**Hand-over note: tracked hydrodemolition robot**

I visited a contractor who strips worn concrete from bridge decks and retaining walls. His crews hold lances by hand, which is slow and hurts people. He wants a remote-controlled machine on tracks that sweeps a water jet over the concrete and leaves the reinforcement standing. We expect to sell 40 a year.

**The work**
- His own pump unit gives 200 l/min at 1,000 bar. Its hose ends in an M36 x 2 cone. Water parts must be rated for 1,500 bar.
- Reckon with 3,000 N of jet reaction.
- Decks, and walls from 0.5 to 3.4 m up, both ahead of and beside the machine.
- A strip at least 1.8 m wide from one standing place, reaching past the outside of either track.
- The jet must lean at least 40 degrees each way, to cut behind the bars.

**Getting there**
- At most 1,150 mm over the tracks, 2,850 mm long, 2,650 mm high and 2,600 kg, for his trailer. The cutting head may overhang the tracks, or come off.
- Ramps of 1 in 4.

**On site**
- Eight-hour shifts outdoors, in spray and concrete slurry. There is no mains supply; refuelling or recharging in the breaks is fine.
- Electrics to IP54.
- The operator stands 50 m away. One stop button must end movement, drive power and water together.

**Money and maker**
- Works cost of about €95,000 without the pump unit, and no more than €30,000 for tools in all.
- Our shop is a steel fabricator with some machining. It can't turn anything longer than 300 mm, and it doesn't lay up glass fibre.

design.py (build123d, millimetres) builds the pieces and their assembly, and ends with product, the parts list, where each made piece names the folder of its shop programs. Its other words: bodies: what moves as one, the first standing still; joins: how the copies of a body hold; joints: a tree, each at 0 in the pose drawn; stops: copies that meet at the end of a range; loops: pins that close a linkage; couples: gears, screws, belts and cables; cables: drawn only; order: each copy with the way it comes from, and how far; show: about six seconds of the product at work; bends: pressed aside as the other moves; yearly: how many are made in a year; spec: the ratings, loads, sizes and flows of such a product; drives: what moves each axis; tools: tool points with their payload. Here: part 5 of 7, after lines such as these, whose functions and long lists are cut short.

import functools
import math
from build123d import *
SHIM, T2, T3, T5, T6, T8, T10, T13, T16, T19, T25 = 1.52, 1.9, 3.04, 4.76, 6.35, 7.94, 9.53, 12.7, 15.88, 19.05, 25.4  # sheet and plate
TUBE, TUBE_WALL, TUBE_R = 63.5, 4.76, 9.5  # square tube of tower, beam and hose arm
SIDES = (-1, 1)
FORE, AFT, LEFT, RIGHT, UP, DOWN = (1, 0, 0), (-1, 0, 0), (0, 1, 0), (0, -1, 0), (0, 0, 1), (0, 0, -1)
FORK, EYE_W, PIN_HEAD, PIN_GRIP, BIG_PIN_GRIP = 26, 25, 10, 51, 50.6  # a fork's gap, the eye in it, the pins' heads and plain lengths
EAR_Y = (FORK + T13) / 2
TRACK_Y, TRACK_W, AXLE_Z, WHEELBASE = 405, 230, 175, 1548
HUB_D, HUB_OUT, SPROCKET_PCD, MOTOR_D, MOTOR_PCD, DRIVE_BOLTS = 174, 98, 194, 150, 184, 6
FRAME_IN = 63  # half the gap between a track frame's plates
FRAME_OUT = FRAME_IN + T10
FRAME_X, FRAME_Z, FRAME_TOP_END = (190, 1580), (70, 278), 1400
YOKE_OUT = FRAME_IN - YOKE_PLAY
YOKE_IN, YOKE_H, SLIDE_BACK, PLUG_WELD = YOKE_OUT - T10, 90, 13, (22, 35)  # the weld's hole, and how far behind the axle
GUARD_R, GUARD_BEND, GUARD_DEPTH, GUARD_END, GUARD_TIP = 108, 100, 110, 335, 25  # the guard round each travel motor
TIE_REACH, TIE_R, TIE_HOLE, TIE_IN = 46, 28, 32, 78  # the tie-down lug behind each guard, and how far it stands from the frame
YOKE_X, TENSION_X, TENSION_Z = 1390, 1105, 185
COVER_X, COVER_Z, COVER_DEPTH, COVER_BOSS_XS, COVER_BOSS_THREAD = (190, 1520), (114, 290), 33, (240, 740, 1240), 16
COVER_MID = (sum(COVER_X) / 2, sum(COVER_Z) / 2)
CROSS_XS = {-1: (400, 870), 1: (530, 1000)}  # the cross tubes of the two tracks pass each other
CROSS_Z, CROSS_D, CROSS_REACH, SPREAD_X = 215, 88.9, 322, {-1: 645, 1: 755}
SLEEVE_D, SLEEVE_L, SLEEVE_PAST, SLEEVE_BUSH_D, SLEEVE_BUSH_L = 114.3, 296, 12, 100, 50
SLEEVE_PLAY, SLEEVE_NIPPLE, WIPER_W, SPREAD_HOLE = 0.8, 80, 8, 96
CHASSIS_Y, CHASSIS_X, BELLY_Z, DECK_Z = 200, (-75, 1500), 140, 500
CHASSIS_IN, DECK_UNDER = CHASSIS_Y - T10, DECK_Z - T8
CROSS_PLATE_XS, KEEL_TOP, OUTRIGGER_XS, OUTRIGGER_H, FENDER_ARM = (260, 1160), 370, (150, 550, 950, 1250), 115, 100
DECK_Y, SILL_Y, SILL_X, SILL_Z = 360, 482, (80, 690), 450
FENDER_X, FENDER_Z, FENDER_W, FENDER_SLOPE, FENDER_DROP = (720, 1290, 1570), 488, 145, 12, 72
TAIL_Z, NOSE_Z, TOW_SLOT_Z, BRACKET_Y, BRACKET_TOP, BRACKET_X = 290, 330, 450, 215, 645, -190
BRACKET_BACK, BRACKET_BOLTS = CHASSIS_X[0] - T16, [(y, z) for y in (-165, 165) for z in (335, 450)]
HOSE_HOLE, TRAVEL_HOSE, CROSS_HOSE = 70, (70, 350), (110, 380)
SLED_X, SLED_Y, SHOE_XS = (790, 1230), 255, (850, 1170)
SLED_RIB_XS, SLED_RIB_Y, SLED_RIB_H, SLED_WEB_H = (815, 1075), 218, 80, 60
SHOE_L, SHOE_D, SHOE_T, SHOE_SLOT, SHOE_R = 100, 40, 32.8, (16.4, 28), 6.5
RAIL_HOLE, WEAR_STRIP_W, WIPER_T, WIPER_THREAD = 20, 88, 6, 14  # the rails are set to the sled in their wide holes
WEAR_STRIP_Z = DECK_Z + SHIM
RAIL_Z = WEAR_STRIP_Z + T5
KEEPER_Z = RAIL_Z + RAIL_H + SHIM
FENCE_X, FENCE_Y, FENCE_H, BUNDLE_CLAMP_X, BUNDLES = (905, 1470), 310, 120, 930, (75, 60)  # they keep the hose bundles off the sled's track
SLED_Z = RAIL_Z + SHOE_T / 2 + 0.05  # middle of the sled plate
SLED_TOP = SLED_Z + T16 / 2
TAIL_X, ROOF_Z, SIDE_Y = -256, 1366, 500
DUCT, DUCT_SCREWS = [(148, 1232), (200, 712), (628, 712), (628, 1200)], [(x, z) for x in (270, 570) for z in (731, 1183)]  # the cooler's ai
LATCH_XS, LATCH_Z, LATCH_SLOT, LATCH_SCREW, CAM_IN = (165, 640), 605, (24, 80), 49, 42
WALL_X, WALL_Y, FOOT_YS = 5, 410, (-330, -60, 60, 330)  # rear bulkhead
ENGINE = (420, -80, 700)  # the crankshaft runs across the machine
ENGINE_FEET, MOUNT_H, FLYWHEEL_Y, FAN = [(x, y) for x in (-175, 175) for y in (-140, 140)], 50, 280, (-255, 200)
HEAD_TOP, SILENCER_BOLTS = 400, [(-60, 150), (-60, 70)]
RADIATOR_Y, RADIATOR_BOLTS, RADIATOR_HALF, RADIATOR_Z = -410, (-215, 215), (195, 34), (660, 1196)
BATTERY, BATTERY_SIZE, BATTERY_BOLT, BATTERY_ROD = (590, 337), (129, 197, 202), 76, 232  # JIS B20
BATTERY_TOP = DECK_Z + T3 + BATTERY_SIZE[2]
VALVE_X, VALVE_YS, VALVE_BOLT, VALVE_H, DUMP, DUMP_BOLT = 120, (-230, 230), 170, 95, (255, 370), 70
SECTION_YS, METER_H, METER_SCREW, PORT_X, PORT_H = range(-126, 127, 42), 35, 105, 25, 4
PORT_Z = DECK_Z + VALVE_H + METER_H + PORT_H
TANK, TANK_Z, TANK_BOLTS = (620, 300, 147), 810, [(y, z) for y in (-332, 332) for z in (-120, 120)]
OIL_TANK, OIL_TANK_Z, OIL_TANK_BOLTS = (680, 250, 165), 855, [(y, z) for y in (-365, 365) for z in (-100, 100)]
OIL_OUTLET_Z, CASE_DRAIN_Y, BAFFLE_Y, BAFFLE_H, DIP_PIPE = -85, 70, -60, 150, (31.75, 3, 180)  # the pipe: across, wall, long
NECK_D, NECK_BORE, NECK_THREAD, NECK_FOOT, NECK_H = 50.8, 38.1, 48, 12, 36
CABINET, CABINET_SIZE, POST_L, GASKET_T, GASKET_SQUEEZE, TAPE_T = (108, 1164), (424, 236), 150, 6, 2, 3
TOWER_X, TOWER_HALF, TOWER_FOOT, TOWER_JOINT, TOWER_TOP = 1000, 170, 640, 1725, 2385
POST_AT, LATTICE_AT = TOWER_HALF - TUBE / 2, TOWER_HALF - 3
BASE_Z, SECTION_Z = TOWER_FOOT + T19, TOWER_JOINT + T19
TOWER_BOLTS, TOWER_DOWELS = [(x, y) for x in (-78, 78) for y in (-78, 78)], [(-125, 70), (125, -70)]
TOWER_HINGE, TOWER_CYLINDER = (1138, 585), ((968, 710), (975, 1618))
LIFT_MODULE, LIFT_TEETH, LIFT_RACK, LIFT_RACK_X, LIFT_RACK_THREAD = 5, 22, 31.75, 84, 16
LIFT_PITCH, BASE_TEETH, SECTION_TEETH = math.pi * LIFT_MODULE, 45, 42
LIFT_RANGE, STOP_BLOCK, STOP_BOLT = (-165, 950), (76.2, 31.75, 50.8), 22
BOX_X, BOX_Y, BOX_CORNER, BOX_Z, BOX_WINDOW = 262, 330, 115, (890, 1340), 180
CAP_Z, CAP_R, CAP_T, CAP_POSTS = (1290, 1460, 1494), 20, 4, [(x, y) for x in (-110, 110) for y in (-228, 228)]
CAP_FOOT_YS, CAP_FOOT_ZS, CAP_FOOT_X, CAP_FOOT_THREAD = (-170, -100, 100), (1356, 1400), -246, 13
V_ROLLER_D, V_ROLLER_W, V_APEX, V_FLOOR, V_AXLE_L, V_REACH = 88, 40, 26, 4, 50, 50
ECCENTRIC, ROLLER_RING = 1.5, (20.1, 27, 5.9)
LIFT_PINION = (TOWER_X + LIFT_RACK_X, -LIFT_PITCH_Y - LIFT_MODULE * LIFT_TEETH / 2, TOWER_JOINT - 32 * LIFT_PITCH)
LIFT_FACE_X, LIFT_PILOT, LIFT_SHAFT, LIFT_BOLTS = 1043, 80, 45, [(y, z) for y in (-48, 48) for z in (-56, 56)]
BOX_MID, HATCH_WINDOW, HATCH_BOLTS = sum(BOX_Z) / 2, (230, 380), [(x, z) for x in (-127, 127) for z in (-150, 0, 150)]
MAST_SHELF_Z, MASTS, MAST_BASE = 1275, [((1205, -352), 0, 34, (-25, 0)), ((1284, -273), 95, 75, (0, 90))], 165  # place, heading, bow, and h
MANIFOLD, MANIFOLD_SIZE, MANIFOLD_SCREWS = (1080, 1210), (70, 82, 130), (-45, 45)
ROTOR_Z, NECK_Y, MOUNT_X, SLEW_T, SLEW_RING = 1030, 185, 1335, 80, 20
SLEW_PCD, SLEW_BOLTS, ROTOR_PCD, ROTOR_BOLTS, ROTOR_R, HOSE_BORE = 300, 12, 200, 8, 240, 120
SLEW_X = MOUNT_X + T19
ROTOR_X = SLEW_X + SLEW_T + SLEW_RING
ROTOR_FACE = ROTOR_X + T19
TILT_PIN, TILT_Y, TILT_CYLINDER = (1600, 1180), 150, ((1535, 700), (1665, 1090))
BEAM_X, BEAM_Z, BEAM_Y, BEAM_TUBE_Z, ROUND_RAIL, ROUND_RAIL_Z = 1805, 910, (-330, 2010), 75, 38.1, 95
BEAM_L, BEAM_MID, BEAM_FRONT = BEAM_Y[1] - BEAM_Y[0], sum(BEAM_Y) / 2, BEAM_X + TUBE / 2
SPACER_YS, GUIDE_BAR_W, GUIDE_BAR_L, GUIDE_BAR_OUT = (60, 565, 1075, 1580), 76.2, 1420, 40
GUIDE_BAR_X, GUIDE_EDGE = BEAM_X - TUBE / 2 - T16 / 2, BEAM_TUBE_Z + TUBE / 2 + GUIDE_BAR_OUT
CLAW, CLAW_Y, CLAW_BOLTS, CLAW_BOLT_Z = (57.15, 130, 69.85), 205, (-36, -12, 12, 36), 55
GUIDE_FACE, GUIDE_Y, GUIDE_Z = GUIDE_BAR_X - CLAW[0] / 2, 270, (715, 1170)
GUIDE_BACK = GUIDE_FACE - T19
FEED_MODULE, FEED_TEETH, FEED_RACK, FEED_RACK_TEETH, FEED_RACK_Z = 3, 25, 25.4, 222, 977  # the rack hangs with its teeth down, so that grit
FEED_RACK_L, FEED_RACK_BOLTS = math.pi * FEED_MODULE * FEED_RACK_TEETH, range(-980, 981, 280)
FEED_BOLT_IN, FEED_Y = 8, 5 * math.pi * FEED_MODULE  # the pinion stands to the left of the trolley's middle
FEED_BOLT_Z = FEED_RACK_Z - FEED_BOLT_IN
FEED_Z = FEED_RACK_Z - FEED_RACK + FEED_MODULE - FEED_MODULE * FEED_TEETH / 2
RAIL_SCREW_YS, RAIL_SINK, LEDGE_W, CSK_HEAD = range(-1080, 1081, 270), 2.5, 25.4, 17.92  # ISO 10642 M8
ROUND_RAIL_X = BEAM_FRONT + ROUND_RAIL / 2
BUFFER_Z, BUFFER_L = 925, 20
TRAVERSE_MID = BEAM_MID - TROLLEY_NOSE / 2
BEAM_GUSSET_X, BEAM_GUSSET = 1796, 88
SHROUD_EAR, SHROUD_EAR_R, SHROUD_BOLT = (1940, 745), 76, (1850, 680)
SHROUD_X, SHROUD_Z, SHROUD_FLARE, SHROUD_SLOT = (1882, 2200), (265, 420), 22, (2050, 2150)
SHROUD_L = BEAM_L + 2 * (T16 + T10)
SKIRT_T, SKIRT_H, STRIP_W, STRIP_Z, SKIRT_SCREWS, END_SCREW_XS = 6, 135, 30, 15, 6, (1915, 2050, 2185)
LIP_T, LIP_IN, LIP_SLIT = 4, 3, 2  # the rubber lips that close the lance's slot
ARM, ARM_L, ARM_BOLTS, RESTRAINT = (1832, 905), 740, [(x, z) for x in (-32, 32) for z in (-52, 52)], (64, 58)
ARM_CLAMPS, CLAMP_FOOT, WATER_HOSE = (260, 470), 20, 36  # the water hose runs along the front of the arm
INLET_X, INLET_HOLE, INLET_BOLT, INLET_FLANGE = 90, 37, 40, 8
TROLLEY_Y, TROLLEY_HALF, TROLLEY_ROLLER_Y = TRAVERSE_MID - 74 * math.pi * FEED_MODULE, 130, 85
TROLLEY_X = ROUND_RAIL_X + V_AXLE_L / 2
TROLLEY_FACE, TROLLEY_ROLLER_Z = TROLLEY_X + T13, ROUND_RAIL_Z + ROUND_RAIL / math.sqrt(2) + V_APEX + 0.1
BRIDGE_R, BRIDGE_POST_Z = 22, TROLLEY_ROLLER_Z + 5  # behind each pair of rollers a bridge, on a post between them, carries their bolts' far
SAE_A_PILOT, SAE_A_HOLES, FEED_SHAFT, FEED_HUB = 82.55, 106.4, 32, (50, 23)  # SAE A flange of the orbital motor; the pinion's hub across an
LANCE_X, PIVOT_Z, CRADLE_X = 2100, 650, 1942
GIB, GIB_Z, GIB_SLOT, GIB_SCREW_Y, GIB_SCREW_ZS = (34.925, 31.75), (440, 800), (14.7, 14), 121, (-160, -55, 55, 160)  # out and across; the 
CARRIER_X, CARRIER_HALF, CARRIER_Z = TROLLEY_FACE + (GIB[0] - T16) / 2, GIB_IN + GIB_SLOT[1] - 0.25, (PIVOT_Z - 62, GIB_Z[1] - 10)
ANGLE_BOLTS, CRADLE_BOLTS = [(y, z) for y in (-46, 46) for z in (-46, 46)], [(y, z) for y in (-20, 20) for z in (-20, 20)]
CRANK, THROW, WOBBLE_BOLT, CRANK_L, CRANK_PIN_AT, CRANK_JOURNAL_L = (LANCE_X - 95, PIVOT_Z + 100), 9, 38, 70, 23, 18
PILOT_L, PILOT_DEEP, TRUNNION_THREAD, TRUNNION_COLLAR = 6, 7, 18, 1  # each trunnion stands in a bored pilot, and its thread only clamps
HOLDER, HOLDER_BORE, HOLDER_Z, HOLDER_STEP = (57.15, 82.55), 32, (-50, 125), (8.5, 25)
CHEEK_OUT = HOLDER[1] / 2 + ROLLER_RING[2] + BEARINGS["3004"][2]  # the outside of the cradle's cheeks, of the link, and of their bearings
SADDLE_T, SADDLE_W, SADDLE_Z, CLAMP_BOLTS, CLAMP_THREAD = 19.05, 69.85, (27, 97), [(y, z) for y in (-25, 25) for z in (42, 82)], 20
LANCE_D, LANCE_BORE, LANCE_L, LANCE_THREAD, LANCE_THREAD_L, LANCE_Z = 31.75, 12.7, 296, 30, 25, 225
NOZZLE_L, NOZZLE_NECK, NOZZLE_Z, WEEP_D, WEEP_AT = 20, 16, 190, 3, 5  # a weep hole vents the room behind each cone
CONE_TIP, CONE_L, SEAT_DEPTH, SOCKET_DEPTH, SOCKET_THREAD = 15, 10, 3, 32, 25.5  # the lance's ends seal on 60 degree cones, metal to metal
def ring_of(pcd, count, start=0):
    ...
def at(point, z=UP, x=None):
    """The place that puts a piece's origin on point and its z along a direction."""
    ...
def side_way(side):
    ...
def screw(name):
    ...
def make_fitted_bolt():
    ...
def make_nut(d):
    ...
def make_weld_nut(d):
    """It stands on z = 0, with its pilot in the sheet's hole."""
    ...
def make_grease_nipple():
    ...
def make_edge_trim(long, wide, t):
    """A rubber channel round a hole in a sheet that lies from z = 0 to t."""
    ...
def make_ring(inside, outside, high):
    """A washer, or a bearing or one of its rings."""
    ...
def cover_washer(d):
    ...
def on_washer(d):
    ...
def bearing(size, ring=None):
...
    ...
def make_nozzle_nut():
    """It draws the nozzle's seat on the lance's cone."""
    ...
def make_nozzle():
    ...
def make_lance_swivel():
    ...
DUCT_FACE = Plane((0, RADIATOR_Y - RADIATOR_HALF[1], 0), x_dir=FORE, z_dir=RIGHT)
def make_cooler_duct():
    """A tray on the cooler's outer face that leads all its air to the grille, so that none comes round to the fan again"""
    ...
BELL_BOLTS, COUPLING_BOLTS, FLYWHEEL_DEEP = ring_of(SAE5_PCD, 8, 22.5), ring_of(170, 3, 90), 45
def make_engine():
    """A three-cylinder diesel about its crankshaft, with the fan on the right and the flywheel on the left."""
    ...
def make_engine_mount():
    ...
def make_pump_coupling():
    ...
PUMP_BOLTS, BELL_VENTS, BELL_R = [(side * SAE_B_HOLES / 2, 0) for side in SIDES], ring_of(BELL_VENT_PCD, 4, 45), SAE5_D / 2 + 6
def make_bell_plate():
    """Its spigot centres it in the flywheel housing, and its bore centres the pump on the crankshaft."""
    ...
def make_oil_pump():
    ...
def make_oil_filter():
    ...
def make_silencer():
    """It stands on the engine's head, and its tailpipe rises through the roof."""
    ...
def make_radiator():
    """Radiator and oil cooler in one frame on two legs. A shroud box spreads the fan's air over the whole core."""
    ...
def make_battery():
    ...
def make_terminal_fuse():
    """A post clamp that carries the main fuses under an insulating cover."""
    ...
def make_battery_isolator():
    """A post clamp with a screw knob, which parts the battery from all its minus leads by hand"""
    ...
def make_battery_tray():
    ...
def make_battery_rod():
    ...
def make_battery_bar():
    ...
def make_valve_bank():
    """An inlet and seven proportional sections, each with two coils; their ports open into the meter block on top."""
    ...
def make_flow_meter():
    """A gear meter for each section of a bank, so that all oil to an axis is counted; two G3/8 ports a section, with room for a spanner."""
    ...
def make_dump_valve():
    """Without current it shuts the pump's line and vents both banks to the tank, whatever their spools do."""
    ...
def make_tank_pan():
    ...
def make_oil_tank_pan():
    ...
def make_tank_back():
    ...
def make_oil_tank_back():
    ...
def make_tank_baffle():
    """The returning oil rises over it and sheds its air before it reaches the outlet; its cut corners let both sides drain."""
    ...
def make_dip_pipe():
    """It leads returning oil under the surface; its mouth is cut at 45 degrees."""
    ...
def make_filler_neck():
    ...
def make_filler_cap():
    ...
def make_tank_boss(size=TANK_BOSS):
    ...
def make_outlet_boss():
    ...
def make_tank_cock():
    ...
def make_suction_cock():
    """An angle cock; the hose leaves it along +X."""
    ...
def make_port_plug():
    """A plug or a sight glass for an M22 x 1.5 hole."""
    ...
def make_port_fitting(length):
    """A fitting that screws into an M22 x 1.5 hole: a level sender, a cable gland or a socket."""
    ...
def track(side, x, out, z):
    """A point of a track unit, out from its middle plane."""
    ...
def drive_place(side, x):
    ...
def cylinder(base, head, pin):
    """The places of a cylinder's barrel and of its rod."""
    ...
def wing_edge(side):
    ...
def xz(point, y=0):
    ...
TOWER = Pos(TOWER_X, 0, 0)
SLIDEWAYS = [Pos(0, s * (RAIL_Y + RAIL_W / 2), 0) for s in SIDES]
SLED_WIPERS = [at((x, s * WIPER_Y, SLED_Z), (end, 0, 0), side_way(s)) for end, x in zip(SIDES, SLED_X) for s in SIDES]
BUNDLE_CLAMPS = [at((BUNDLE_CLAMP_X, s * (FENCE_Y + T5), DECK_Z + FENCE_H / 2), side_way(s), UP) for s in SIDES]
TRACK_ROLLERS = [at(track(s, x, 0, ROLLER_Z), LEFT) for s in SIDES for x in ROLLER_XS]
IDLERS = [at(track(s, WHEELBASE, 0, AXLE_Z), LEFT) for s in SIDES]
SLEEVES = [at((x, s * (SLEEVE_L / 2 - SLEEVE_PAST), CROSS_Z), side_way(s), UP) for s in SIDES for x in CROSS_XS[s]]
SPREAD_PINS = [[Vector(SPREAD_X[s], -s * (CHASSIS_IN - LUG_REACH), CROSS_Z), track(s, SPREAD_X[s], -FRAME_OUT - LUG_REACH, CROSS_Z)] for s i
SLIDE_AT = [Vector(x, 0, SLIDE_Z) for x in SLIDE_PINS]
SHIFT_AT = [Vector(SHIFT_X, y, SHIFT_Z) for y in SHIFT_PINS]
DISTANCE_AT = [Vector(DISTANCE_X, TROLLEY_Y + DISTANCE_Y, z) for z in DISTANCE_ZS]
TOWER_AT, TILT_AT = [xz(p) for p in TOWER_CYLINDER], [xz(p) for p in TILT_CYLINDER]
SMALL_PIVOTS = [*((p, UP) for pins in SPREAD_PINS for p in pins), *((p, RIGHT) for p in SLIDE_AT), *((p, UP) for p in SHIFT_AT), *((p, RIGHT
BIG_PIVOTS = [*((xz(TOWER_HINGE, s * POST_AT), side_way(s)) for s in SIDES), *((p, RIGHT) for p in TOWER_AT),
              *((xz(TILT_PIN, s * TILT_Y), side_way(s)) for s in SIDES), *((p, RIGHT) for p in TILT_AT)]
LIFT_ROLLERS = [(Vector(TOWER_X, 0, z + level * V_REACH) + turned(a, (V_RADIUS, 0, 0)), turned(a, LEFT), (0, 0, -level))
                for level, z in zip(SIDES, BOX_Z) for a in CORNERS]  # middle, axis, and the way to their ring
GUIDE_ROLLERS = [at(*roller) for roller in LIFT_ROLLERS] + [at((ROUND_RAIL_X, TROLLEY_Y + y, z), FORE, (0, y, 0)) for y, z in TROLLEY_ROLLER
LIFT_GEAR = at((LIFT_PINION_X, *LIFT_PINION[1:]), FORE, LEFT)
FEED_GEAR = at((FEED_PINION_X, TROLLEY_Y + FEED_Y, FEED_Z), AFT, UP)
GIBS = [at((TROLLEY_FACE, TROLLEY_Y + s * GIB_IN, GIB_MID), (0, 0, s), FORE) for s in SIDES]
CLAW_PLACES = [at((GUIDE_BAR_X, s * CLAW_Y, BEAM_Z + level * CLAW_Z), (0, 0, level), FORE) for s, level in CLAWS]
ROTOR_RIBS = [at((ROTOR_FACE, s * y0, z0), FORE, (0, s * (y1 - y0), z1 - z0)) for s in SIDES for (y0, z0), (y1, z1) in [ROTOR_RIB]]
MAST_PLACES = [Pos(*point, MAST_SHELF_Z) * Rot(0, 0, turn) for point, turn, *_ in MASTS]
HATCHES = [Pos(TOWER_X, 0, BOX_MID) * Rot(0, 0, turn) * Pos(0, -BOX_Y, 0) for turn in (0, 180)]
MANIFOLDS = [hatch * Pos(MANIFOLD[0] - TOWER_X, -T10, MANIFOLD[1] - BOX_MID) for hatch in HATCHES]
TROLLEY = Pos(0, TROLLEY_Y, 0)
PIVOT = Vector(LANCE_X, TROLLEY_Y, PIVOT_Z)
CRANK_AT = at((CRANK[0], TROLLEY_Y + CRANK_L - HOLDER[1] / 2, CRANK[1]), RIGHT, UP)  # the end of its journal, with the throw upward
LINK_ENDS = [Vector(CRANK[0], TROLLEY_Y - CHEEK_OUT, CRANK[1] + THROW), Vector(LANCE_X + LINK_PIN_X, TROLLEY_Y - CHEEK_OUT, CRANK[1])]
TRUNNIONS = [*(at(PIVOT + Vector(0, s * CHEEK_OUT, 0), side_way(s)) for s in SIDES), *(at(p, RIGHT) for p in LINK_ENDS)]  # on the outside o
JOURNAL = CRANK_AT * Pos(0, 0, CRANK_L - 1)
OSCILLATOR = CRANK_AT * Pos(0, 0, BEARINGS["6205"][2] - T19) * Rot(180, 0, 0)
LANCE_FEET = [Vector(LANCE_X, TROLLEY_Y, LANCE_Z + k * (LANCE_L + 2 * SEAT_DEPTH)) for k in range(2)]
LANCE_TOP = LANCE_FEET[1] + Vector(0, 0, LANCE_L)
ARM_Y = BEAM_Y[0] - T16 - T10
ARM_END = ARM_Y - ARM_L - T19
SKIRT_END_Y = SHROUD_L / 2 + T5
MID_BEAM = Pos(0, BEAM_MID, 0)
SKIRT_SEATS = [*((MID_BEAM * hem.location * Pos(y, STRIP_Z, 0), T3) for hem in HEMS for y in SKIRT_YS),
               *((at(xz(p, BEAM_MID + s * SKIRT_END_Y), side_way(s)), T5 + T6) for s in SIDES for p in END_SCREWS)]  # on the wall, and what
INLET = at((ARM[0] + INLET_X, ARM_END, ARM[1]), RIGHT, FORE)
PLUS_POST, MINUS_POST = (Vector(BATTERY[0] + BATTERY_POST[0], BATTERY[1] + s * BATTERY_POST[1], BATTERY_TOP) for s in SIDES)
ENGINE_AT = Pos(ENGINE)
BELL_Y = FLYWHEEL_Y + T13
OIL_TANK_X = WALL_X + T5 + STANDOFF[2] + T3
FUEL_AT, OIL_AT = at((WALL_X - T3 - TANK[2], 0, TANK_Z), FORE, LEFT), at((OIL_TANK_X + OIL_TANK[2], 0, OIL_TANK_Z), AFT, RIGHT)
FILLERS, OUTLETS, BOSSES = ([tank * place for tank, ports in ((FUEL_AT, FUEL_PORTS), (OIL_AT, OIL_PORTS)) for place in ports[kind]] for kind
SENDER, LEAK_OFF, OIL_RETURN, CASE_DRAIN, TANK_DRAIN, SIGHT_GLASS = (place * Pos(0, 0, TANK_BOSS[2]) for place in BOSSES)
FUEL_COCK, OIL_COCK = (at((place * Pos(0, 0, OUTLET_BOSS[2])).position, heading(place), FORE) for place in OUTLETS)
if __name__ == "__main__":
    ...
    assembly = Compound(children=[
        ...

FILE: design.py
        *[place * Pos(0, 0, end * (SLEEVE_L / 2 - WIPER_W - SLEEVE_BUSH_L / 2)) * make_sleeve_bush() for place in SLEEVES for end in SIDES],  # Sleeve bush
        *[place * at((0, 0, end * (SLEEVE_L / 2 - WIPER_W)), (0, 0, end)) * make_wiper() for place in SLEEVES for end in SIDES],  # Sleeve wiper
        *[place * at((SLEEVE_D / 2, 0, SLEEVE_NIPPLE), FORE) * make_grease_nipple() for place in SLEEVES],  # Grease nipple
        *[at(xz(TRAVEL_HOSE, s * CHASSIS_IN), side_way(s)) * make_edge_trim(HOSE_HOLE, HOSE_HOLE, T10) for s in SIDES],  # Chassis trim
        *[at((CROSS_PLATE_XS[0] - T10 / 2, s * CROSS_HOSE[0], CROSS_HOSE[1]), FORE) * make_edge_trim(HOSE_HOLE, HOSE_HOLE, T10) for s in SIDES],  # Chassis trim
        *[Pos(x, s * CHASSIS_Y, DECK_UNDER) * Rot(0, 0, 90 - 90 * s) * make_outrigger() for s in SIDES for x in OUTRIGGER_XS[:2]],  # Outrigger
        *[Pos(x, s * CHASSIS_Y, DECK_UNDER) * Rot(0, 0, 90 - 90 * s) * make_fender_outrigger() for s in SIDES for x in OUTRIGGER_XS[2:]],  # Fender outrigger
        Pos(0, 0, DECK_Z) * make_deck(),  # Deck-1
        *[at((x, y, DECK_UNDER), DOWN, LEFT) * make_weld_nut(10) for x, y in MOUNTS],  # Mount nut
        Pos(VALVE_X, 0, DECK_UNDER) * make_edge_trim(HOSE_HOLE, HOSE_HOLE, T8),  # Deck trim-1
        *[Pos(0, s * DECK_Y, FENDER_Z) * Rot(-s * FENDER_SLOPE, 0, 0) * Pos(0, s * (FENDER_W / 2 + T5 * math.tan(math.radians(FENDER_SLOPE))), 0) * make_fender() for s in SIDES],  # Fender
        *[Pos(x, s * (SIDE_Y - CAM_IN + T5 / 2 + 0.1), DECK_Z) * make_latch_keeper() for s in SIDES for x in LATCH_XS],  # Latch keeper
        *[Pos(x, y, DECK_Z + SHIM / 2) * Rot(0 if y > 0 else 180, 0, 0) * make_bed_shim() for x, y in KEEPER_BOLTS],  # Bed shim
        *[place * at((0, 0, WEAR_STRIP_Z + T5 / 2), (0, 0, s), FORE) * make_wear_strip() for s, place in zip(SIDES, SLIDEWAYS)],  # Wear strip
        *[place * Pos(0, 0, RAIL_Z) * make_sled_rail() for place in SLIDEWAYS],  # Sled rail
        *[place * at((0, 0, KEEPER_Z - SHIM / 2), (0, 0, s), FORE) * make_keeper_shim() for s, place in zip(SIDES, SLIDEWAYS)],  # Keeper shim
        *[place * at((0, 0, KEEPER_Z + T16 / 2), (0, 0, s), FORE) * make_sled_keeper() for s, place in zip(SIDES, SLIDEWAYS)],  # Sled keeper
        *[Pos(x, y, KEEPER_Z + T16) * screw("Keeper bolt") for x, y in KEEPER_BOLTS],  # Keeper bolt
        *[at((x, y, DECK_UNDER), DOWN, LEFT) * make_weld_nut(16) for x, y in KEEPER_BOLTS],  # Keeper nut
        *[Pos(0, s * (FENCE_Y + T5 / 2), DECK_Z) * make_hose_fence() for s in SIDES],  # Hose fence
        BUNDLE_CLAMPS[0] * make_hose_clamp(BUNDLES[0]),  # Right bundle clamp-1
        BUNDLE_CLAMPS[1] * make_hose_clamp(BUNDLES[1]),  # Left bundle clamp-1
        Pos(CHASSIS_X[0], 0, 0) * make_bracket_plate(),  # Bracket plate-1
        *[Pos(0, s * (BRACKET_Y - T19 / 2), 0) * make_bracket_rib() for s in SIDES],  # Bracket rib
        make_bracket_bar(),  # Bracket bar-1
        make_lifting_eye(),  # Lifting eye-1
        *[wing_edge(s) * make_wing_cap() for s in SIDES],  # Wing cap
        *[Pos(CHASSIS_X[0], y, DECK_Z) * make_wing_tab() for y, _ in WING_BOLTS],  # Wing tab
        *[at((BRACKET_BACK, y, z), AFT) * screw("Bracket bolt") for y, z in BRACKET_BOLTS + WING_BOLTS],  # Bracket bolt
        # track units
        Pos(track(-1, 0, -FRAME_IN - T10 / 2, 0)) * make_right_inner_plate(),  # Right inner plate-1
        Pos(track(1, 0, -FRAME_IN - T10 / 2, 0)) * make_left_inner_plate(),  # Left inner plate-1
        *[at(track(s, 0, -FRAME_OUT, AXLE_Z), side_way(-s), FORE) * make_motor_guard() for s in SIDES],  # Motor guard
        *[on_pin(track(s, -GUARD_R - T6 - TIE_REACH, -FRAME_OUT - TIE_IN, AXLE_Z), UP, FORE) * make_tie_lug() for s in SIDES],  # Tie lug
        *[Pos(track(s, 0, FRAME_IN + T10 / 2, 0)) * make_track_outer_plate() for s in SIDES],  # Track outer plate
        *[Pos(track(s, 0, 0, FRAME_Z[1])) * make_track_top_plate() for s in SIDES],  # Track top plate
        *[Pos(track(s, TENSION_X, 0, TENSION_Z)) * make_track_bulkhead() for s in SIDES],  # Track bulkhead
        *[at(track(s, x, FRAME_IN, CROSS_Z), side_way(-s)) * make_cross_tube() for s in SIDES for x in CROSS_XS[s]],  # Cross tube
        *[at(track(s, x, FRAME_OUT, COVER_MID[1]), side_way(s)) * make_cover_boss() for s in SIDES for x in COVER_BOSS_XS],  # Cover boss
        *[at(track(s, COVER_MID[0], FRAME_OUT + COVER_DEPTH, COVER_MID[1]), side_way(-s), FORE) * make_track_cover() for s in SIDES],  # Track cover
        *[at(track(s, x, FRAME_OUT + COVER_DEPTH, COVER_MID[1]), side_way(s)) * screw("Track cover screw") for s in SIDES for x in COVER_BOSS_XS],  # Track cover screw
        *[drive_place(s, FORE) * make_travel_motor() for s in SIDES],  # Travel motor
        *[drive_place(s, DOWN) * make_travel_hub() for s in SIDES],  # Travel hub
        *[drive_place(s, DOWN) * make_sprocket() for s in SIDES],  # Sprocket
        *[drive_place(s, DOWN) * Pos(x, y, T19 / 2) * screw("Sprocket screw") for s in SIDES for x, y in ring_of(SPROCKET_PCD, DRIVE_BOLTS)],  # Sprocket screw
        *[drive_place(s, FORE) * at((x, y, -FRAME_OUT), DOWN) * screw("Travel motor bolt") for s in SIDES for x, y in ring_of(MOTOR_PCD, DRIVE_BOLTS)],  # Travel motor bolt
        *[place * make_track_roller() for place in TRACK_ROLLERS],  # Track roller
        *[place * make_track_roller_axle() for place in TRACK_ROLLERS],  # Track roller axle
        *[place * at((0, 0, end * FRAME_OUT), (0, 0, end)) * screw("Track roller bolt") for place in TRACK_ROLLERS for end in SIDES],  # Track roller bolt
        *[place * make_idler() for place in IDLERS],  # Idler
        *[place * make_idler_axle() for place in IDLERS],  # Idler axle
        *[Pos(place.position + Vector(0, end * (YOKE_OUT + T10 / 2), 0)) * make_idler_slide() for place in IDLERS for end in SIDES],  # Idler slide
        *[place * at((0, 0, end * (YOKE_OUT + T10)), (0, 0, end)) * screw("Idler bolt") for place in IDLERS for end in SIDES],  # Idler bolt
        *[Pos(place.position + Vector(0, end * (YOKE_IN + T10 / 2), 0)) * make_yoke_cheek() for place in IDLERS for end in SIDES],  # Yoke cheek
        *[Pos(track(s, YOKE_X, 0, TENSION_Z)) * make_yoke_back() for s in SIDES],  # Yoke back
        *[at(track(s, TENSION_X + T13, 0, TENSION_Z), FORE, UP) * make_tensioner() for s in SIDES],  # Track tensioner
        *[at(track(s, x, 0, TENSION_Z), way) * screw("Tensioner bolt") for s in SIDES for x, way in ((YOKE_X + T13, FORE), (TENSION_X, AFT))],  # Tensioner bolt
        *[Pos(track(s, 0, 0, AXLE_Z)) * make_rubber_track() for s in SIDES],  # Rubber track
        # cylinders and pivots
        *[cylinder(*pins, UP)[0] * make_barrel("Spread") for pins in SPREAD_PINS],  # Spread barrel
        *[cylinder(*pins, UP)[1] * make_rod("Spread") for pins in SPREAD_PINS],  # Spread rod
        cylinder(*SLIDE_AT, LEFT)[0] * make_barrel("Slide"),  # Slide barrel-1
        cylinder(*SLIDE_AT, LEFT)[1] * make_rod("Slide"),  # Slide rod-1
        cylinder(*TOWER_AT, LEFT)[0] * make_barrel("Tower"),  # Tower barrel-1
        cylinder(*TOWER_AT, LEFT)[1] * make_rod("Tower"),  # Tower rod-1
        cylinder(*TILT_AT, RIGHT)[0] * make_barrel("Tilt"),  # Tilt barrel-1
        cylinder(*TILT_AT, RIGHT)[1] * make_rod("Tilt"),  # Tilt rod-1
        cylinder(*SHIFT_AT, DOWN)[0] * make_barrel("Shift"),  # Shift barrel-1
        cylinder(*SHIFT_AT, DOWN)[1] * make_rod("Shift"),  # Shift rod-1
        cylinder(*DISTANCE_AT, RIGHT)[0] * make_barrel("Distance"),  # Distance barrel-1
        cylinder(*DISTANCE_AT, RIGHT)[1] * make_rod("Distance"),  # Distance rod-1
        *[place * make_cylinder_lug() for s, pins in zip(SIDES, SPREAD_PINS) for pin, foot in zip(pins, (-s, s)) for place in fork(pin, UP, side_way(foot))],  # Cylinder lug
        *[place * make_cylinder_lug() for place in fork(SHIFT_AT[0], UP, AFT)],  # Cylinder lug
        *[place * make_slide_lug() for place in fork(SLIDE_AT[0], LEFT, UP)],  # Slide lug
        *[place * make_cylinder_lug() for place in fork(SHIFT_AT[1], UP, LEFT)],  # Beam lug
        *[pin_head(*pivot) * make_cylinder_pin() for pivot in SMALL_PIVOTS],  # Cylinder pin
        *[pin_end(*pivot) * make_nut(16) for pivot in SMALL_PIVOTS],  # Cylinder pin nut
        *[pin_head(*pivot) * make_pivot_pin() for pivot in BIG_PIVOTS],  # Pivot pin
        *[pin_head(*pivot) * Pos(0, 0, PIN_HEAD) * make_grease_nipple() for pivot in BIG_PIVOTS],  # Grease nipple
        *[pin_end(*pivot) * make_ring(21, 37, 3) for pivot in BIG_PIVOTS],  # Pivot washer
        *[pin_end(*pivot, 3) * make_nut(20) for pivot in BIG_PIVOTS],  # Pivot nut
        *[at(*pivot) * make_pivot_bush() for pivot in BIG_PIVOTS[:2] + BIG_PIVOTS[4:6]],  # Pivot bush
        # sled
        Pos(0, 0, SLED_Z) * make_sled_plate(),  # Sled plate-1
        *[at((x, s * SHOE_Y, SLED_Z), side_way(-s), FORE) * make_shoe() for s in SIDES for x in SHOE_XS],  # Shoe
        *[place * make_sled_lug() for place in fork(SLIDE_AT[1], LEFT, UP)],  # Sled lug
        *[place * make_sled_wiper() for place in SLED_WIPERS],  # Sled wiper
        *[place * Pos(0, 0, WIPER_T) * cover_washer(6) for place in SLED_WIPERS],  # Wiper washer
        *[place * Pos(0, 0, WIPER_T) * on_washer(6) * screw("Wiper screw") for place in SLED_WIPERS],  # Wiper screw
        *[place * make_hinge_ear() for s in SIDES for place in fork(xz(TOWER_HINGE, s * POST_AT), RIGHT, DOWN)],  # Hinge ear
        *[place * make_cylinder_stand() for place in fork(TOWER_AT[0], RIGHT, DOWN)],  # Cylinder stand
        *[Pos(0, s * POST_AT, SLED_TOP) * make_tower_rest() for s in SIDES],  # Tower rest
        *[Pos(x, 0, SLED_TOP) * make_sled_rib() for x in SLED_RIB_XS],  # Sled rib
        # tower
        Pos(TOWER_X, 0, TOWER_FOOT) * make_tower_foot(),  # Tower foot-1
        *[on_pin(xz(TOWER_HINGE, s * POST_AT), LEFT, UP) * make_tower_hinge_lug() for s in SIDES],  # Tower hinge lug
        *[TOWER * Rot(0, 0, 90 * k) * Pos(POST_AT, -POST_AT, BASE_Z) * make_base_post() for k in range(4)],  # Base post
        TOWER * Pos(0, -LATTICE_AT, BASE_Z) * make_base_rack_lattice(),  # Base rack lattice-1
        *[TOWER * Rot(0, 0, 90 * k) * Pos(0, -LATTICE_AT, BASE_Z) * make_base_lattice() for k in range(1, 4)],  # Base lattice
        *[Pos(TOWER_AT[1] + Vector(0, s * EAR_Y, 0)) * make_cylinder_web() for s in SIDES],  # Cylinder web
        *[Pos(TOWER_X, 0, z - T19) * make_top_flange() for z in (TOWER_JOINT, TOWER_TOP)],  # Top flange
        Pos(TOWER_X, 0, TOWER_JOINT) * make_bottom_flange(),  # Bottom flange-1
        *[TOWER * Rot(0, 0, 90 * k) * Pos(POST_AT, -POST_AT, SECTION_Z) * make_section_post() for k in range(4)],  # Section post
        TOWER * Pos(0, -LATTICE_AT, SECTION_Z) * make_section_rack_lattice(),  # Section rack lattice-1
        *[TOWER * Rot(0, 0, 90 * k) * Pos(0, -LATTICE_AT, SECTION_Z) * make_section_lattice() for k in range(1, 4)],  # Section lattice
        *[TOWER * Pos(x, y, TOWER_JOINT - 17) * make_dowel(12.02, 32) for x, y in TOWER_DOWELS],  # Tower dowel
        *[TOWER * Pos(x, y, SECTION_Z) * screw("Tower bolt") for x, y in TOWER_BOLTS],  # Tower bolt
        TOWER * at((LIFT_RACK_X, -LATTICE_AT, LIFT_RACK_ZS[BASE_TEETH]), RIGHT, UP) * make_base_rack(),  # Base rack-1
        TOWER * at((LIFT_RACK_X, -LATTICE_AT, LIFT_RACK_ZS[SECTION_TEETH]), RIGHT, UP) * make_lift_rack(),  # Lift rack-1
        *[TOWER * at((LIFT_RACK_X, T6 - LATTICE_AT, z), LEFT) * screw("Lift rack bolt") for z in BASE_RACK_ZS[1:] + SECTION_RACK_ZS[1:]],  # Lift rack bolt
        *[TOWER * at((LIFT_RACK_X, T6 - LATTICE_AT, z), RIGHT) * make_dowel(10.02, 20) for z in (BASE_RACK_ZS[0], SECTION_RACK_ZS[0])],  # Lift rack dowel
        *[TOWER * Pos(0, LATTICE_AT, z) * make_lift_stop() for z in STOP_ZS],  # Lift stop
        *[TOWER * at((s * STOP_BOLT, LATTICE_AT - T6, z), RIGHT) * screw("Stop bolt") for z in STOP_ZS for s in SIDES],  # Stop bolt
        # lift carriage
        *[Pos(TOWER_X, 0, BOX_MID) * Rot(0, turn, 0) * make_carriage_shell() for turn in (0, 180)],  # Carriage shell
        *[hatch * make_lift_hatch() for hatch in HATCHES],  # Lift hatch
        *[hatch * at((x, -T10, z), RIGHT) * screw("Hatch bolt") for hatch in HATCHES for x, z in HATCH_BOLTS],  # Hatch bolt
        *[hatch * at((x, T6, z), LEFT, UP) * make_weld_nut(8) for hatch in HATCHES for x, z in HATCH_BOLTS],  # Hatch nut
        *[Pos(TOWER_X, 0, z) * make_carriage_ring() for z in (BOX_Z[0], BOX_Z[1] - T10)],  # Carriage ring
        *[on_pin(p + Vector(foot) * ECCENTRIC + axis * (end * (V_AXLE_L + T10) / 2), axis, foot) * make_roller_lug() for p, axis, foot in LIFT_ROLLERS for end in SIDES],  # Roller lug
        *[place * make_guide_roller() for place in GUIDE_ROLLERS],  # Guide roller
        *[place * at((0, 0, end * bearing_at("LM11949", V_ROLLER_W)), (0, 0, end)) * bearing("LM11949") for place in GUIDE_ROLLERS for end in SIDES],  # Guide roller bearing
        *[place * make_eccentric_sleeve() for place in GUIDE_ROLLERS],  # Eccentric sleeve
        *[place * Pos(0, 0, -V_AXLE_L / 2) * make_roller_ring() for place in GUIDE_ROLLERS],  # Roller ring
        *[place * Pos(ECCENTRIC, 0, V_AXLE_L / 2 + T10) * make_fitted_bolt() for place in GUIDE_ROLLERS[:8]],  # Lift roller bolt
        *[place * at((ECCENTRIC, 0, -V_AXLE_L / 2 - T10), DOWN) * make_nut(12) for place in GUIDE_ROLLERS[:8]],  # Lift roller nut
        *[place * Pos(ECCENTRIC, 0, V_AXLE_L / 2 + T13) * make_fitted_bolt() for place in GUIDE_ROLLERS[8:]],  # Trolley roller bolt
        *[place * at((ECCENTRIC, 0, -V_AXLE_L / 2 - T10), DOWN) * make_nut(12) for place in GUIDE_ROLLERS[8:]],  # Trolley roller nut
        Pos(LIFT_FACE_X, *LIFT_PINION[1:]) * make_lift_drive_bracket(),  # Lift drive bracket-1
        Pos(LIFT_FACE_X, *LIFT_PINION[1:]) * make_lift_drive(),  # Lift drive-1
        LIFT_GEAR * make_lift_shaft(),  # Lift shaft-1
        LIFT_GEAR * Pos(0, key_floor(LIFT_SHAFT, LIFT_KEY), LIFT_FACE / 2) * make_key(*LIFT_KEY),  # Lift key-1
        LIFT_GEAR * make_lift_pinion(),  # Lift pinion-1
        *[gear * Pos(0, 0, face) * make_pinion_washer() for gear, face in ((LIFT_GEAR, LIFT_FACE), (FEED_GEAR, FEED_FACE))],  # Pinion washer
        *[gear * Pos(0, 0, face + T5) * screw("Pinion bolt") for gear, face in ((LIFT_GEAR, LIFT_FACE), (FEED_GEAR, FEED_FACE))],  # Pinion bolt
        *[Pos(LIFT_FACE_X + T13, *LIFT_PINION[1:]) * at((0, y, z), FORE) * screw("Lift drive bolt") for y, z in LIFT_BOLTS],  # Lift drive bolt
        TOWER * make_carriage_cap(),  # Carriage cap-1
        *[TOWER * Pos(x, y, BOX_Z[1]) * make_spacer(8, POST_L, 12) for x, y in CAP_POSTS],  # Long spacer
        *[TOWER * Pos(0, y, 0) * make_cap_foot() for y in CAP_FOOT_YS],  # Cap foot
        *[TOWER * place * cover_washer(8) for place in [Pos(x, y, CAP_Z[2]) for x, y in CAP_POSTS] + CAP_SEATS],  # Cap washer
        *[TOWER * place * on_washer(8) * screw("Cap screw") for place in [Pos(x, y, CAP_Z[2]) for x, y in CAP_POSTS] + CAP_SEATS],  # Cap screw
        Pos(TOWER_X, 0, MAST_SHELF_Z) * make_mast_shelf(),  # Mast shelf-1
        MAST_PLACES[0] * make_hose_mast(*MASTS[0][2:]),  # Right hose mast-1
        MAST_PLACES[1] * make_hose_mast(*MASTS[1][2:]),  # Left hose mast-1
        *[place * make_hose_manifold() for place in MANIFOLDS],  # Hose manifold
        *[place * at((0, -MANIFOLD_SIZE[1], z), RIGHT) * screw("Manifold screw") for place in MANIFOLDS for z in MANIFOLD_SCREWS],  # Manifold screw
        *[at((*point, MAST_SHELF_Z - T13), DOWN) * screw("Mast bolt") for point, *_ in MASTS],  # Mast bolt
        # rotator and tilt frame
        *[Pos(0, s * NECK_Y, 0) * make_neck_rib() for s in SIDES],  # Neck rib
        Pos(MOUNT_X, 0, ROTOR_Z) * make_slew_mount(),  # Slew mount-1
        Pos(SLEW_X, 0, ROTOR_Z) * make_slew_housing(),  # Slew housing-1
        Pos(SLEW_X, 0, ROTOR_Z) * make_slew_ring(),  # Slew ring-1
        *[at((SLEW_X + SLEW_T, y, ROTOR_Z + z), FORE) * screw("Slew screw") for y, z in ring_of(SLEW_PCD, SLEW_BOLTS, 15)],  # Slew screw

        Pos(ROTOR_X, 0, ROTOR_Z) * make_rotor_plate(),  # Rotor plate-1
        *[at((ROTOR_FACE, y, ROTOR_Z + z), FORE) * screw("Rotor bolt") for y, z in ring_of(ROTOR_PCD, ROTOR_BOLTS)],  # Rotor bolt
        *[place * make_rotor_ear() for s in SIDES for place in fork(xz(TILT_PIN, s * TILT_Y), RIGHT, AFT)],  # Rotor ear
        *[place * make_rotor_rib() for place in ROTOR_RIBS],  # Rotor rib
        *[place * make_tilt_base_ear() for place in fork(TILT_AT[0], LEFT, AFT)],  # Tilt base ear
        *[place * make_tilt_rod_ear() for place in fork(TILT_AT[1], LEFT, FORE)],  # Tilt rod ear
        *[Pos(xz(TILT_PIN, s * TILT_Y)) * make_tilt_cheek() for s in SIDES],  # Tilt cheek
        Pos(GUIDE_BACK, 0, 0) * make_guide_plate(),  # Guide plate-1
        *[place * make_guide_claw() for place in CLAW_PLACES],  # Guide claw
        *[place * at((0, 0, SHOE_SLOT[1]), DOWN, LEFT) * make_shoe() for place in CLAW_PLACES],  # Shoe
        *[at((GUIDE_FACE + CLAW[0], y, z), FORE) * screw("Claw screw") for y, z in CLAW_SCREWS],  # Claw screw
        # beam, shroud and hose arm
        Pos(BEAM_X, BEAM_MID, BEAM_Z + BEAM_TUBE_Z) * make_upper_beam_tube(),  # Upper beam tube-1
        Pos(BEAM_X, BEAM_MID, BEAM_Z - BEAM_TUBE_Z) * make_lower_beam_tube(),  # Lower beam tube-1
        *[Pos(BEAM_X, y, BEAM_Z) * make_beam_spacer() for y in SPACER_YS],  # Beam spacer
        *[Pos(BEAM_FRONT + LEDGE_W / 2, BEAM_MID, BEAM_Z + level * (ROUND_RAIL_Z - (ROUND_RAIL + T8) / 2)) * make_rail_ledge() for level in SIDES],  # Rail ledge
        *[Pos(ROUND_RAIL_X, BEAM_MID, BEAM_Z + level * ROUND_RAIL_Z) * make_round_rail() for level in SIDES],  # Round rail
        *[at((BEAM_FRONT + ROUND_RAIL - RAIL_SINK, BEAM_MID + y, BEAM_Z + level * ROUND_RAIL_Z), FORE) * screw("Rail screw") for level in SIDES for y in RAIL_SCREW_YS],  # Rail screw
        *[Pos(GUIDE_BAR_X, BEAM_Y[0], BEAM_Z + level * (GUIDE_EDGE - GUIDE_BAR_W / 2)) * make_guide_bar() for level in SIDES],  # Guide bar
        *[Pos(0, BEAM_MID + s * (BEAM_L + T16) / 2, 0) * make_beam_end() for s in SIDES],  # Beam end
        Pos(BEAM_GUSSET_X, BEAM_Y[1], BEAM_Z + BEAM_TUBE_Z + TUBE / 2) * make_beam_gusset(),  # Beam gusset-1
        at((BEAM_FRONT + FEED_RACK / 2, TRAVERSE_MID + FEED_Y - FEED_RACK_L / 2, FEED_RACK_Z), DOWN, LEFT) * make_feed_rack(),  # Feed rack-1
        *[at((BEAM_FRONT + FEED_RACK, y, FEED_BOLT_Z), FORE) * screw("Feed rack screw") for y in FEED_BOLT_YS],  # Feed rack screw
        *[at((TROLLEY_X + T13 / 2, y, BUFFER_Z), side_way(-s)) * make_buffer() for s, y in zip(SIDES, BEAM_Y)],  # Buffer
        *[Pos(0, BEAM_MID + s * (SHROUD_L - T10) / 2, 0) * make_shroud_arm() for s in SIDES],  # Shroud arm
        *[at(xz(SHROUD_EAR, BEAM_MID + s * SHROUD_L / 2), side_way(s)) * make_ear_washer() for s in SIDES],  # Ear washer
        *[at(xz(SHROUD_EAR, BEAM_MID + s * (SHROUD_L / 2 + T10)), side_way(s)) * screw("Ear bolt") for s in SIDES],  # Ear bolt
        *[at(xz(SHROUD_BOLT, BEAM_MID + s * SHROUD_L / 2), side_way(s)) * screw("Shroud bolt") for s in SIDES],  # Shroud bolt
        MID_BEAM * make_shroud_rear_wall(),  # Shroud rear wall-1
        MID_BEAM * make_shroud_front_wall(),  # Shroud front wall-1
        *[Pos(0, BEAM_MID + s * (SHROUD_L + T5) / 2, 0) * make_shroud_end() for s in SIDES],  # Shroud end
        *[MID_BEAM * hem.location * make_long_skirt() for hem in HEMS],  # Long skirt
        *[MID_BEAM * hem.location * Pos(0, 0, SKIRT_T) * make_long_strip() for hem in HEMS],  # Long strip
        *[Pos(0, BEAM_MID + s * (SKIRT_END_Y + SKIRT_T / 2), 0) * make_end_skirt() for s in SIDES],  # End skirt
        *[Pos(0, BEAM_MID + s * (SKIRT_END_Y + SKIRT_T + T3 / 2), 0) * make_end_strip() for s in SIDES],  # End strip
        *[Pos(0, BEAM_MID + s * (SHROUD_L - T6) / 2, 0) * make_wear_plate() for s in SIDES],  # Wear plate
        *[place * Pos(0, 0, SKIRT_T + T3) * screw("Skirt screw") for place, _ in SKIRT_SEATS],  # Skirt screw
        *[place * at((0, 0, -t), DOWN) * make_nut(6) for place, t in SKIRT_SEATS],  # Skirt nut
        Pos(LANCE_X, BEAM_MID, SHROUD_Z[1] - T3) * make_slot_lip(),  # Slot lip-1
        *[MID_BEAM * seat.location * Pos(0, 0, LIP_T) * make_long_strip() for seat in LIP_SEATS],  # Long strip
        *[MID_BEAM * seat.location * at((y, STRIP_Z, -T3), DOWN) * screw("Lip screw") for seat in LIP_SEATS for y in SKIRT_YS],  # Lip screw
        *[MID_BEAM * seat.location * Pos(y, STRIP_Z, LIP_T + T3) * make_nut(6) for seat in LIP_SEATS for y in SKIRT_YS],  # Lip nut
        Pos(xz(ARM, ARM_Y + T10)) * make_hose_arm_flange(),  # Hose arm flange-1
        at(xz(ARM, ARM_Y), RIGHT, FORE) * make_hose_arm(),  # Hose arm-1
        Pos(xz(ARM, ARM_Y - ARM_L)) * make_hose_arm_head(),  # Hose arm head-1
        *[at((ARM[0] + x, ARM_Y, ARM[1] + z), RIGHT) * screw("Hose arm bolt") for x, z in ARM_BOLTS],  # Hose arm bolt
        *[at((ARM[0] + TUBE / 2, ARM_Y - out, ARM[1]), FORE, UP) * make_hose_clamp() for out in ARM_CLAMPS],  # Hose clamp
        INLET * make_water_inlet(),  # Water inlet-1
        *[INLET * Pos(x, y, INLET_FLANGE) * screw("Inlet bolt") for x, y in INLET_BOLTS],  # Inlet bolt
        at(xz(ARM, ARM_END) + xz(RESTRAINT), RIGHT) * make_ring(17, 30, 3),  # Restraint washer-1
        at(xz(ARM, ARM_END - 3) + xz(RESTRAINT), RIGHT) * screw("Restraint bolt"),  # Restraint bolt-1
        # lance unit
        TROLLEY * Pos(TROLLEY_X, 0, 0) * make_trolley_plate(),  # Trolley plate-1
        *[TROLLEY * at((TROLLEY_X, 0, BEAM_Z + level * BRIDGE_POST_Z), AFT, UP) * make_bridge_post() for level in SIDES],  # Bridge post
        *[TROLLEY * at((TROLLEY_X - V_AXLE_L - T10 / 2, 0, BEAM_Z + level * TROLLEY_ROLLER_Z), FORE, side_way(level)) * make_roller_bridge() for level in SIDES],  # Roller bridge
        *[place * make_trolley_lug() for place in fork(DISTANCE_AT[0], RIGHT, AFT)],  # Trolley lug
        *[place * make_gib() for place in GIBS],  # Gib
        *[TROLLEY * at((TROLLEY_FACE + GIB[0], y, z), FORE) * screw("Gib screw") for y, z in GIB_SCREWS],  # Gib screw
        *[place * at((GIB[0] / 2, GIB[1], 0), LEFT) * make_grease_nipple() for place in GIBS],  # Grease nipple
        TROLLEY * Pos(CARRIER_X, 0, 0) * make_lance_carrier(),  # Lance carrier-1
        *[place * make_carrier_lug() for place in fork(DISTANCE_AT[1], RIGHT, AFT)],  # Carrier lug
        TROLLEY * Pos(TROLLEY_FACE, FEED_Y, FEED_Z) * make_feed_motor(),  # Feed motor-1
        FEED_GEAR * make_feed_shaft(),  # Feed shaft-1
        FEED_GEAR * Pos(0, key_floor(FEED_SHAFT, FEED_KEY), FEED_FACE / 2) * make_key(*FEED_KEY),  # Feed key-1
        FEED_GEAR * make_feed_pinion(),  # Feed pinion-1
        *[TROLLEY * at((TROLLEY_FACE + 13, y, z), FORE) * screw("Feed motor screw") for y, z in FEED_BOLTS],  # Feed motor screw
        TROLLEY * Pos(CARRIER_X, 0, PIVOT_Z) * make_angle_drive(),  # Angle drive-1
        TROLLEY * Pos(CARRIER_X, 0, PIVOT_Z) * make_angle_flange(),  # Angle flange-1
        *[TROLLEY * at((CARRIER_X + T16, y, PIVOT_Z + z), FORE) * screw("Angle drive bolt") for y, z in ANGLE_BOLTS],  # Angle drive bolt
        TROLLEY * Pos(CRADLE_X, 0, PIVOT_Z) * make_cradle_back(),  # Cradle back-1
        *[TROLLEY * at((CRADLE_X + T13, y, PIVOT_Z + z), FORE) * screw("Cradle bolt") for y, z in CRADLE_BOLTS],  # Cradle bolt
        *[on_pin(PIVOT + Vector(0, s * (CHEEK_OUT - T19 / 2), 0), side_way(s), AFT) * make_cradle_cheek() for s in SIDES],  # Cradle cheek
        on_pin((OSCILLATOR * Pos(0, 0, -T19 / 2)).position, RIGHT, AFT) * make_oscillator_bracket(),  # Oscillator bracket-1
        on_pin((JOURNAL * Pos(0, 0, -T19 / 2)).position, RIGHT, AFT) * make_crank_bracket(),  # Crank bracket-1
        OSCILLATOR * make_oscillator_motor(),  # Oscillator motor-1
        OSCILLATOR * make_oscillator_shaft(),  # Oscillator shaft-1
        *[OSCILLATOR * Pos(s * WOBBLE_BOLT, 0, 10) * screw("Oscillator screw") for s in SIDES],  # Oscillator screw
        CRANK_AT * bearing("6205", "inner"),  # Crank inner ring-1
        CRANK_AT * bearing("6205", "outer"),  # Crank outer ring-1
        JOURNAL * Rot(180, 0, 0) * bearing("6010", "inner"),  # Journal inner ring-1
        JOURNAL * Rot(180, 0, 0) * bearing("6010", "outer"),  # Journal outer ring-1
        CRANK_AT * make_crank(),  # Crank-1
        CRANK_AT * at((-20, 0, CRANK_PIN_AT), FORE) * make_dowel(6, 40),  # Crank pin-1
        *[place * Rot(180, 0, 0) * make_double_row("inner") for place in TRUNNIONS[2:]],  # Link inner ring
        *[place * Rot(180, 0, 0) * make_double_row("outer") for place in TRUNNIONS[2:]],  # Link outer ring
        at(LINK_ENDS[0], RIGHT, LINK_ENDS[1] - LINK_ENDS[0]) * make_link(),  # Link-1
        Pos(PIVOT) * make_lance_holder(),  # Lance holder-1
        *[place * Pos(0, 0, TRUNNION_COLLAR) * make_trunnion() for place in TRUNNIONS],  # Trunnion
        *[place * Pos(0, 0, HOLDER[1] / 2 - CHEEK_OUT) * make_roller_ring() for place in TRUNNIONS],  # Roller ring
        *[place * Rot(180, 0, 0) * make_double_row("inner") for place in TRUNNIONS[:2]],  # Trunnion inner ring
        *[place * Rot(180, 0, 0) * make_double_row("outer") for place in TRUNNIONS[:2]],  # Trunnion outer ring
        Pos(PIVOT) * make_lance_saddle(),  # Lance saddle-1
        *[at(PIVOT + Vector(HOLDER[0] / 2, y, z), FORE) * screw("Lance clamp bolt") for y, z in CLAMP_BOLTS],  # Lance clamp bolt
        *[Pos(p + Vector(0, 0, LANCE_L / 2)) * make_lance_tube() for p in LANCE_FEET],  # Lance tube
        Pos(LANCE_FEET[1]) * Pos(0, 0, -SEAT_DEPTH) * make_lance_coupling(),  # Lance coupling-1
        Pos(LANCE_X, TROLLEY_Y, NOZZLE_Z) * make_nozzle_nut(),  # Nozzle nut-1
        Pos(LANCE_FEET[0]) * make_nozzle(),  # Nozzle-1
        Pos(LANCE_TOP) * make_lance_swivel(),  # Lance swivel-1
        # power pack
        *[Pos(x, y, DECK_Z) * make_engine_mount() for x, y in MOUNTS],  # Engine mount
        ENGINE_AT * make_engine(),  # Engine-1
        *[Pos(x, y, DECK_Z + MOUNT_H + 10) * screw("Engine bolt") for x, y in MOUNTS],  # Engine bolt
        ENGINE_AT * Pos(0, FLYWHEEL_Y - FLYWHEEL_DEEP, 0) * make_pump_coupling(),  # Pump coupling-1
        *[ENGINE_AT * at((x, FLYWHEEL_Y - FLYWHEEL_DEEP + 10, z), LEFT) * screw("Coupling screw") for x, z in COUPLING_BOLTS],  # Coupling screw
        ENGINE_AT * Pos(0, FLYWHEEL_Y, 0) * make_bell_plate(),  # Bell plate-1
        *[ENGINE_AT * at((x, BELL_Y, z), LEFT) * screw("Bell plate bolt") for x, z in BELL_BOLTS],  # Bell plate bolt
        ENGINE_AT * Pos(0, BELL_Y, 0) * make_oil_pump(),  # Oil pump-1
        *[ENGINE_AT * at((x, BELL_Y + 13, z), LEFT) * screw("Pump screw") for x, z in PUMP_BOLTS],  # Pump screw
        ENGINE_AT * Pos(0, BELL_Y + 150, 62) * make_oil_filter(),  # Pressure filter-1
        ENGINE_AT * make_silencer(),  # Silencer-1
        *[ENGINE_AT * Pos(x, y, HEAD_TOP + 6) * screw("Silencer bolt") for x, y in SILENCER_BOLTS],  # Silencer bolt
        Pos(ENGINE[0], RADIATOR_Y, DECK_Z) * make_radiator(),  # Radiator-1
        DUCT_FACE.location * make_cooler_duct(),  # Cooler duct-1
        *[DUCT_FACE.location * Pos(x, z, T2) * screw("Duct screw") for x, z in DUCT_SCREWS],  # Duct screw
        *[Pos(VALVE_X, y, DECK_Z) * make_valve_bank() for y in VALVE_YS],  # Valve bank
        *[Pos(VALVE_X, y, DECK_Z + VALVE_H) * make_flow_meter() for y in VALVE_YS],  # Flow meter block
        *[Pos(VALVE_X, y + s * METER_SCREW, PORT_Z - PORT_H) * screw("Meter screw") for y in VALVE_YS for s in SIDES],  # Meter screw
        Pos(*DUMP, DECK_Z) * make_dump_valve(),  # Dump valve-1
        *[Pos(x, y, DECK_Z + 10) * screw("Deck bolt") for x, y in DECK_BOLTS],  # Deck bolt
        Pos(*BATTERY, DECK_Z) * make_battery_tray(),  # Battery tray-1
        Pos(*BATTERY, DECK_Z + T3) * make_battery(),  # Battery-1
        Pos(PLUS_POST) * make_terminal_fuse(),  # Terminal fuse-1
        Pos(MINUS_POST) * make_battery_isolator(),  # Battery isolator-1
        *[Pos(x, y, DECK_UNDER - 2 + BATTERY_ROD) * make_battery_rod() for x, y in BATTERY_BOLTS],  # Battery rod
        Pos(*BATTERY, BATTERY_TOP) * make_battery_bar(),  # Battery bar-1
        *[Pos(x, y, BATTERY_TOP + T5) * make_nut(8) for x, y in BATTERY_BOLTS],  # Battery nut
        FUEL_AT * make_tank_pan(),  # Tank pan-1
        FUEL_AT * Pos(0, 0, TANK[2]) * make_tank_back(),  # Tank back-1
        OIL_AT * make_oil_tank_pan(),  # Oil tank pan-1
        OIL_AT * Pos(0, 0, OIL_TANK[2]) * make_oil_tank_back(),  # Oil tank back-1
        OIL_AT * Pos(BAFFLE_Y, 0, 0) * make_tank_baffle(),  # Tank baffle-1
        *[at(place.position - Vector(0, 0, T3), DOWN, LEFT) * make_dip_pipe() for place in BOSSES[2:4]],  # Dip pipe
        *[place * make_filler_neck() for place in FILLERS],  # Filler neck
        *[place * Pos(0, 0, NECK_H) * make_filler_cap() for place in FILLERS],  # Filler cap
        *[place * make_tank_boss() for place in BOSSES],  # Tank boss
        *[place * make_outlet_boss() for place in OUTLETS],  # Outlet boss
        OIL_RETURN * make_oil_filter(),  # Return filter-1
        SENDER * make_port_fitting(20),  # Level sender-1
        *[place * make_port_fitting(20) for place in (LEAK_OFF, CASE_DRAIN)],  # Hose nipple
        TANK_DRAIN * make_port_plug(),  # Drain plug-1
        SIGHT_GLASS * make_port_plug(),  # Sight glass-1
        FUEL_COCK * make_tank_cock(),  # Tank cock-1
        OIL_COCK * make_suction_cock(),  # Suction cock-1
        *[at((WALL_X - T3, y, TANK_Z + z), AFT) * screw("Tank bolt") for y, z in TANK_BOLTS],  # Tank bolt
        *[at((OIL_TANK_X, y, OIL_TANK_Z + z), FORE) * screw("Tank bolt") for y, z in OIL_TANK_BOLTS],  # Tank bolt
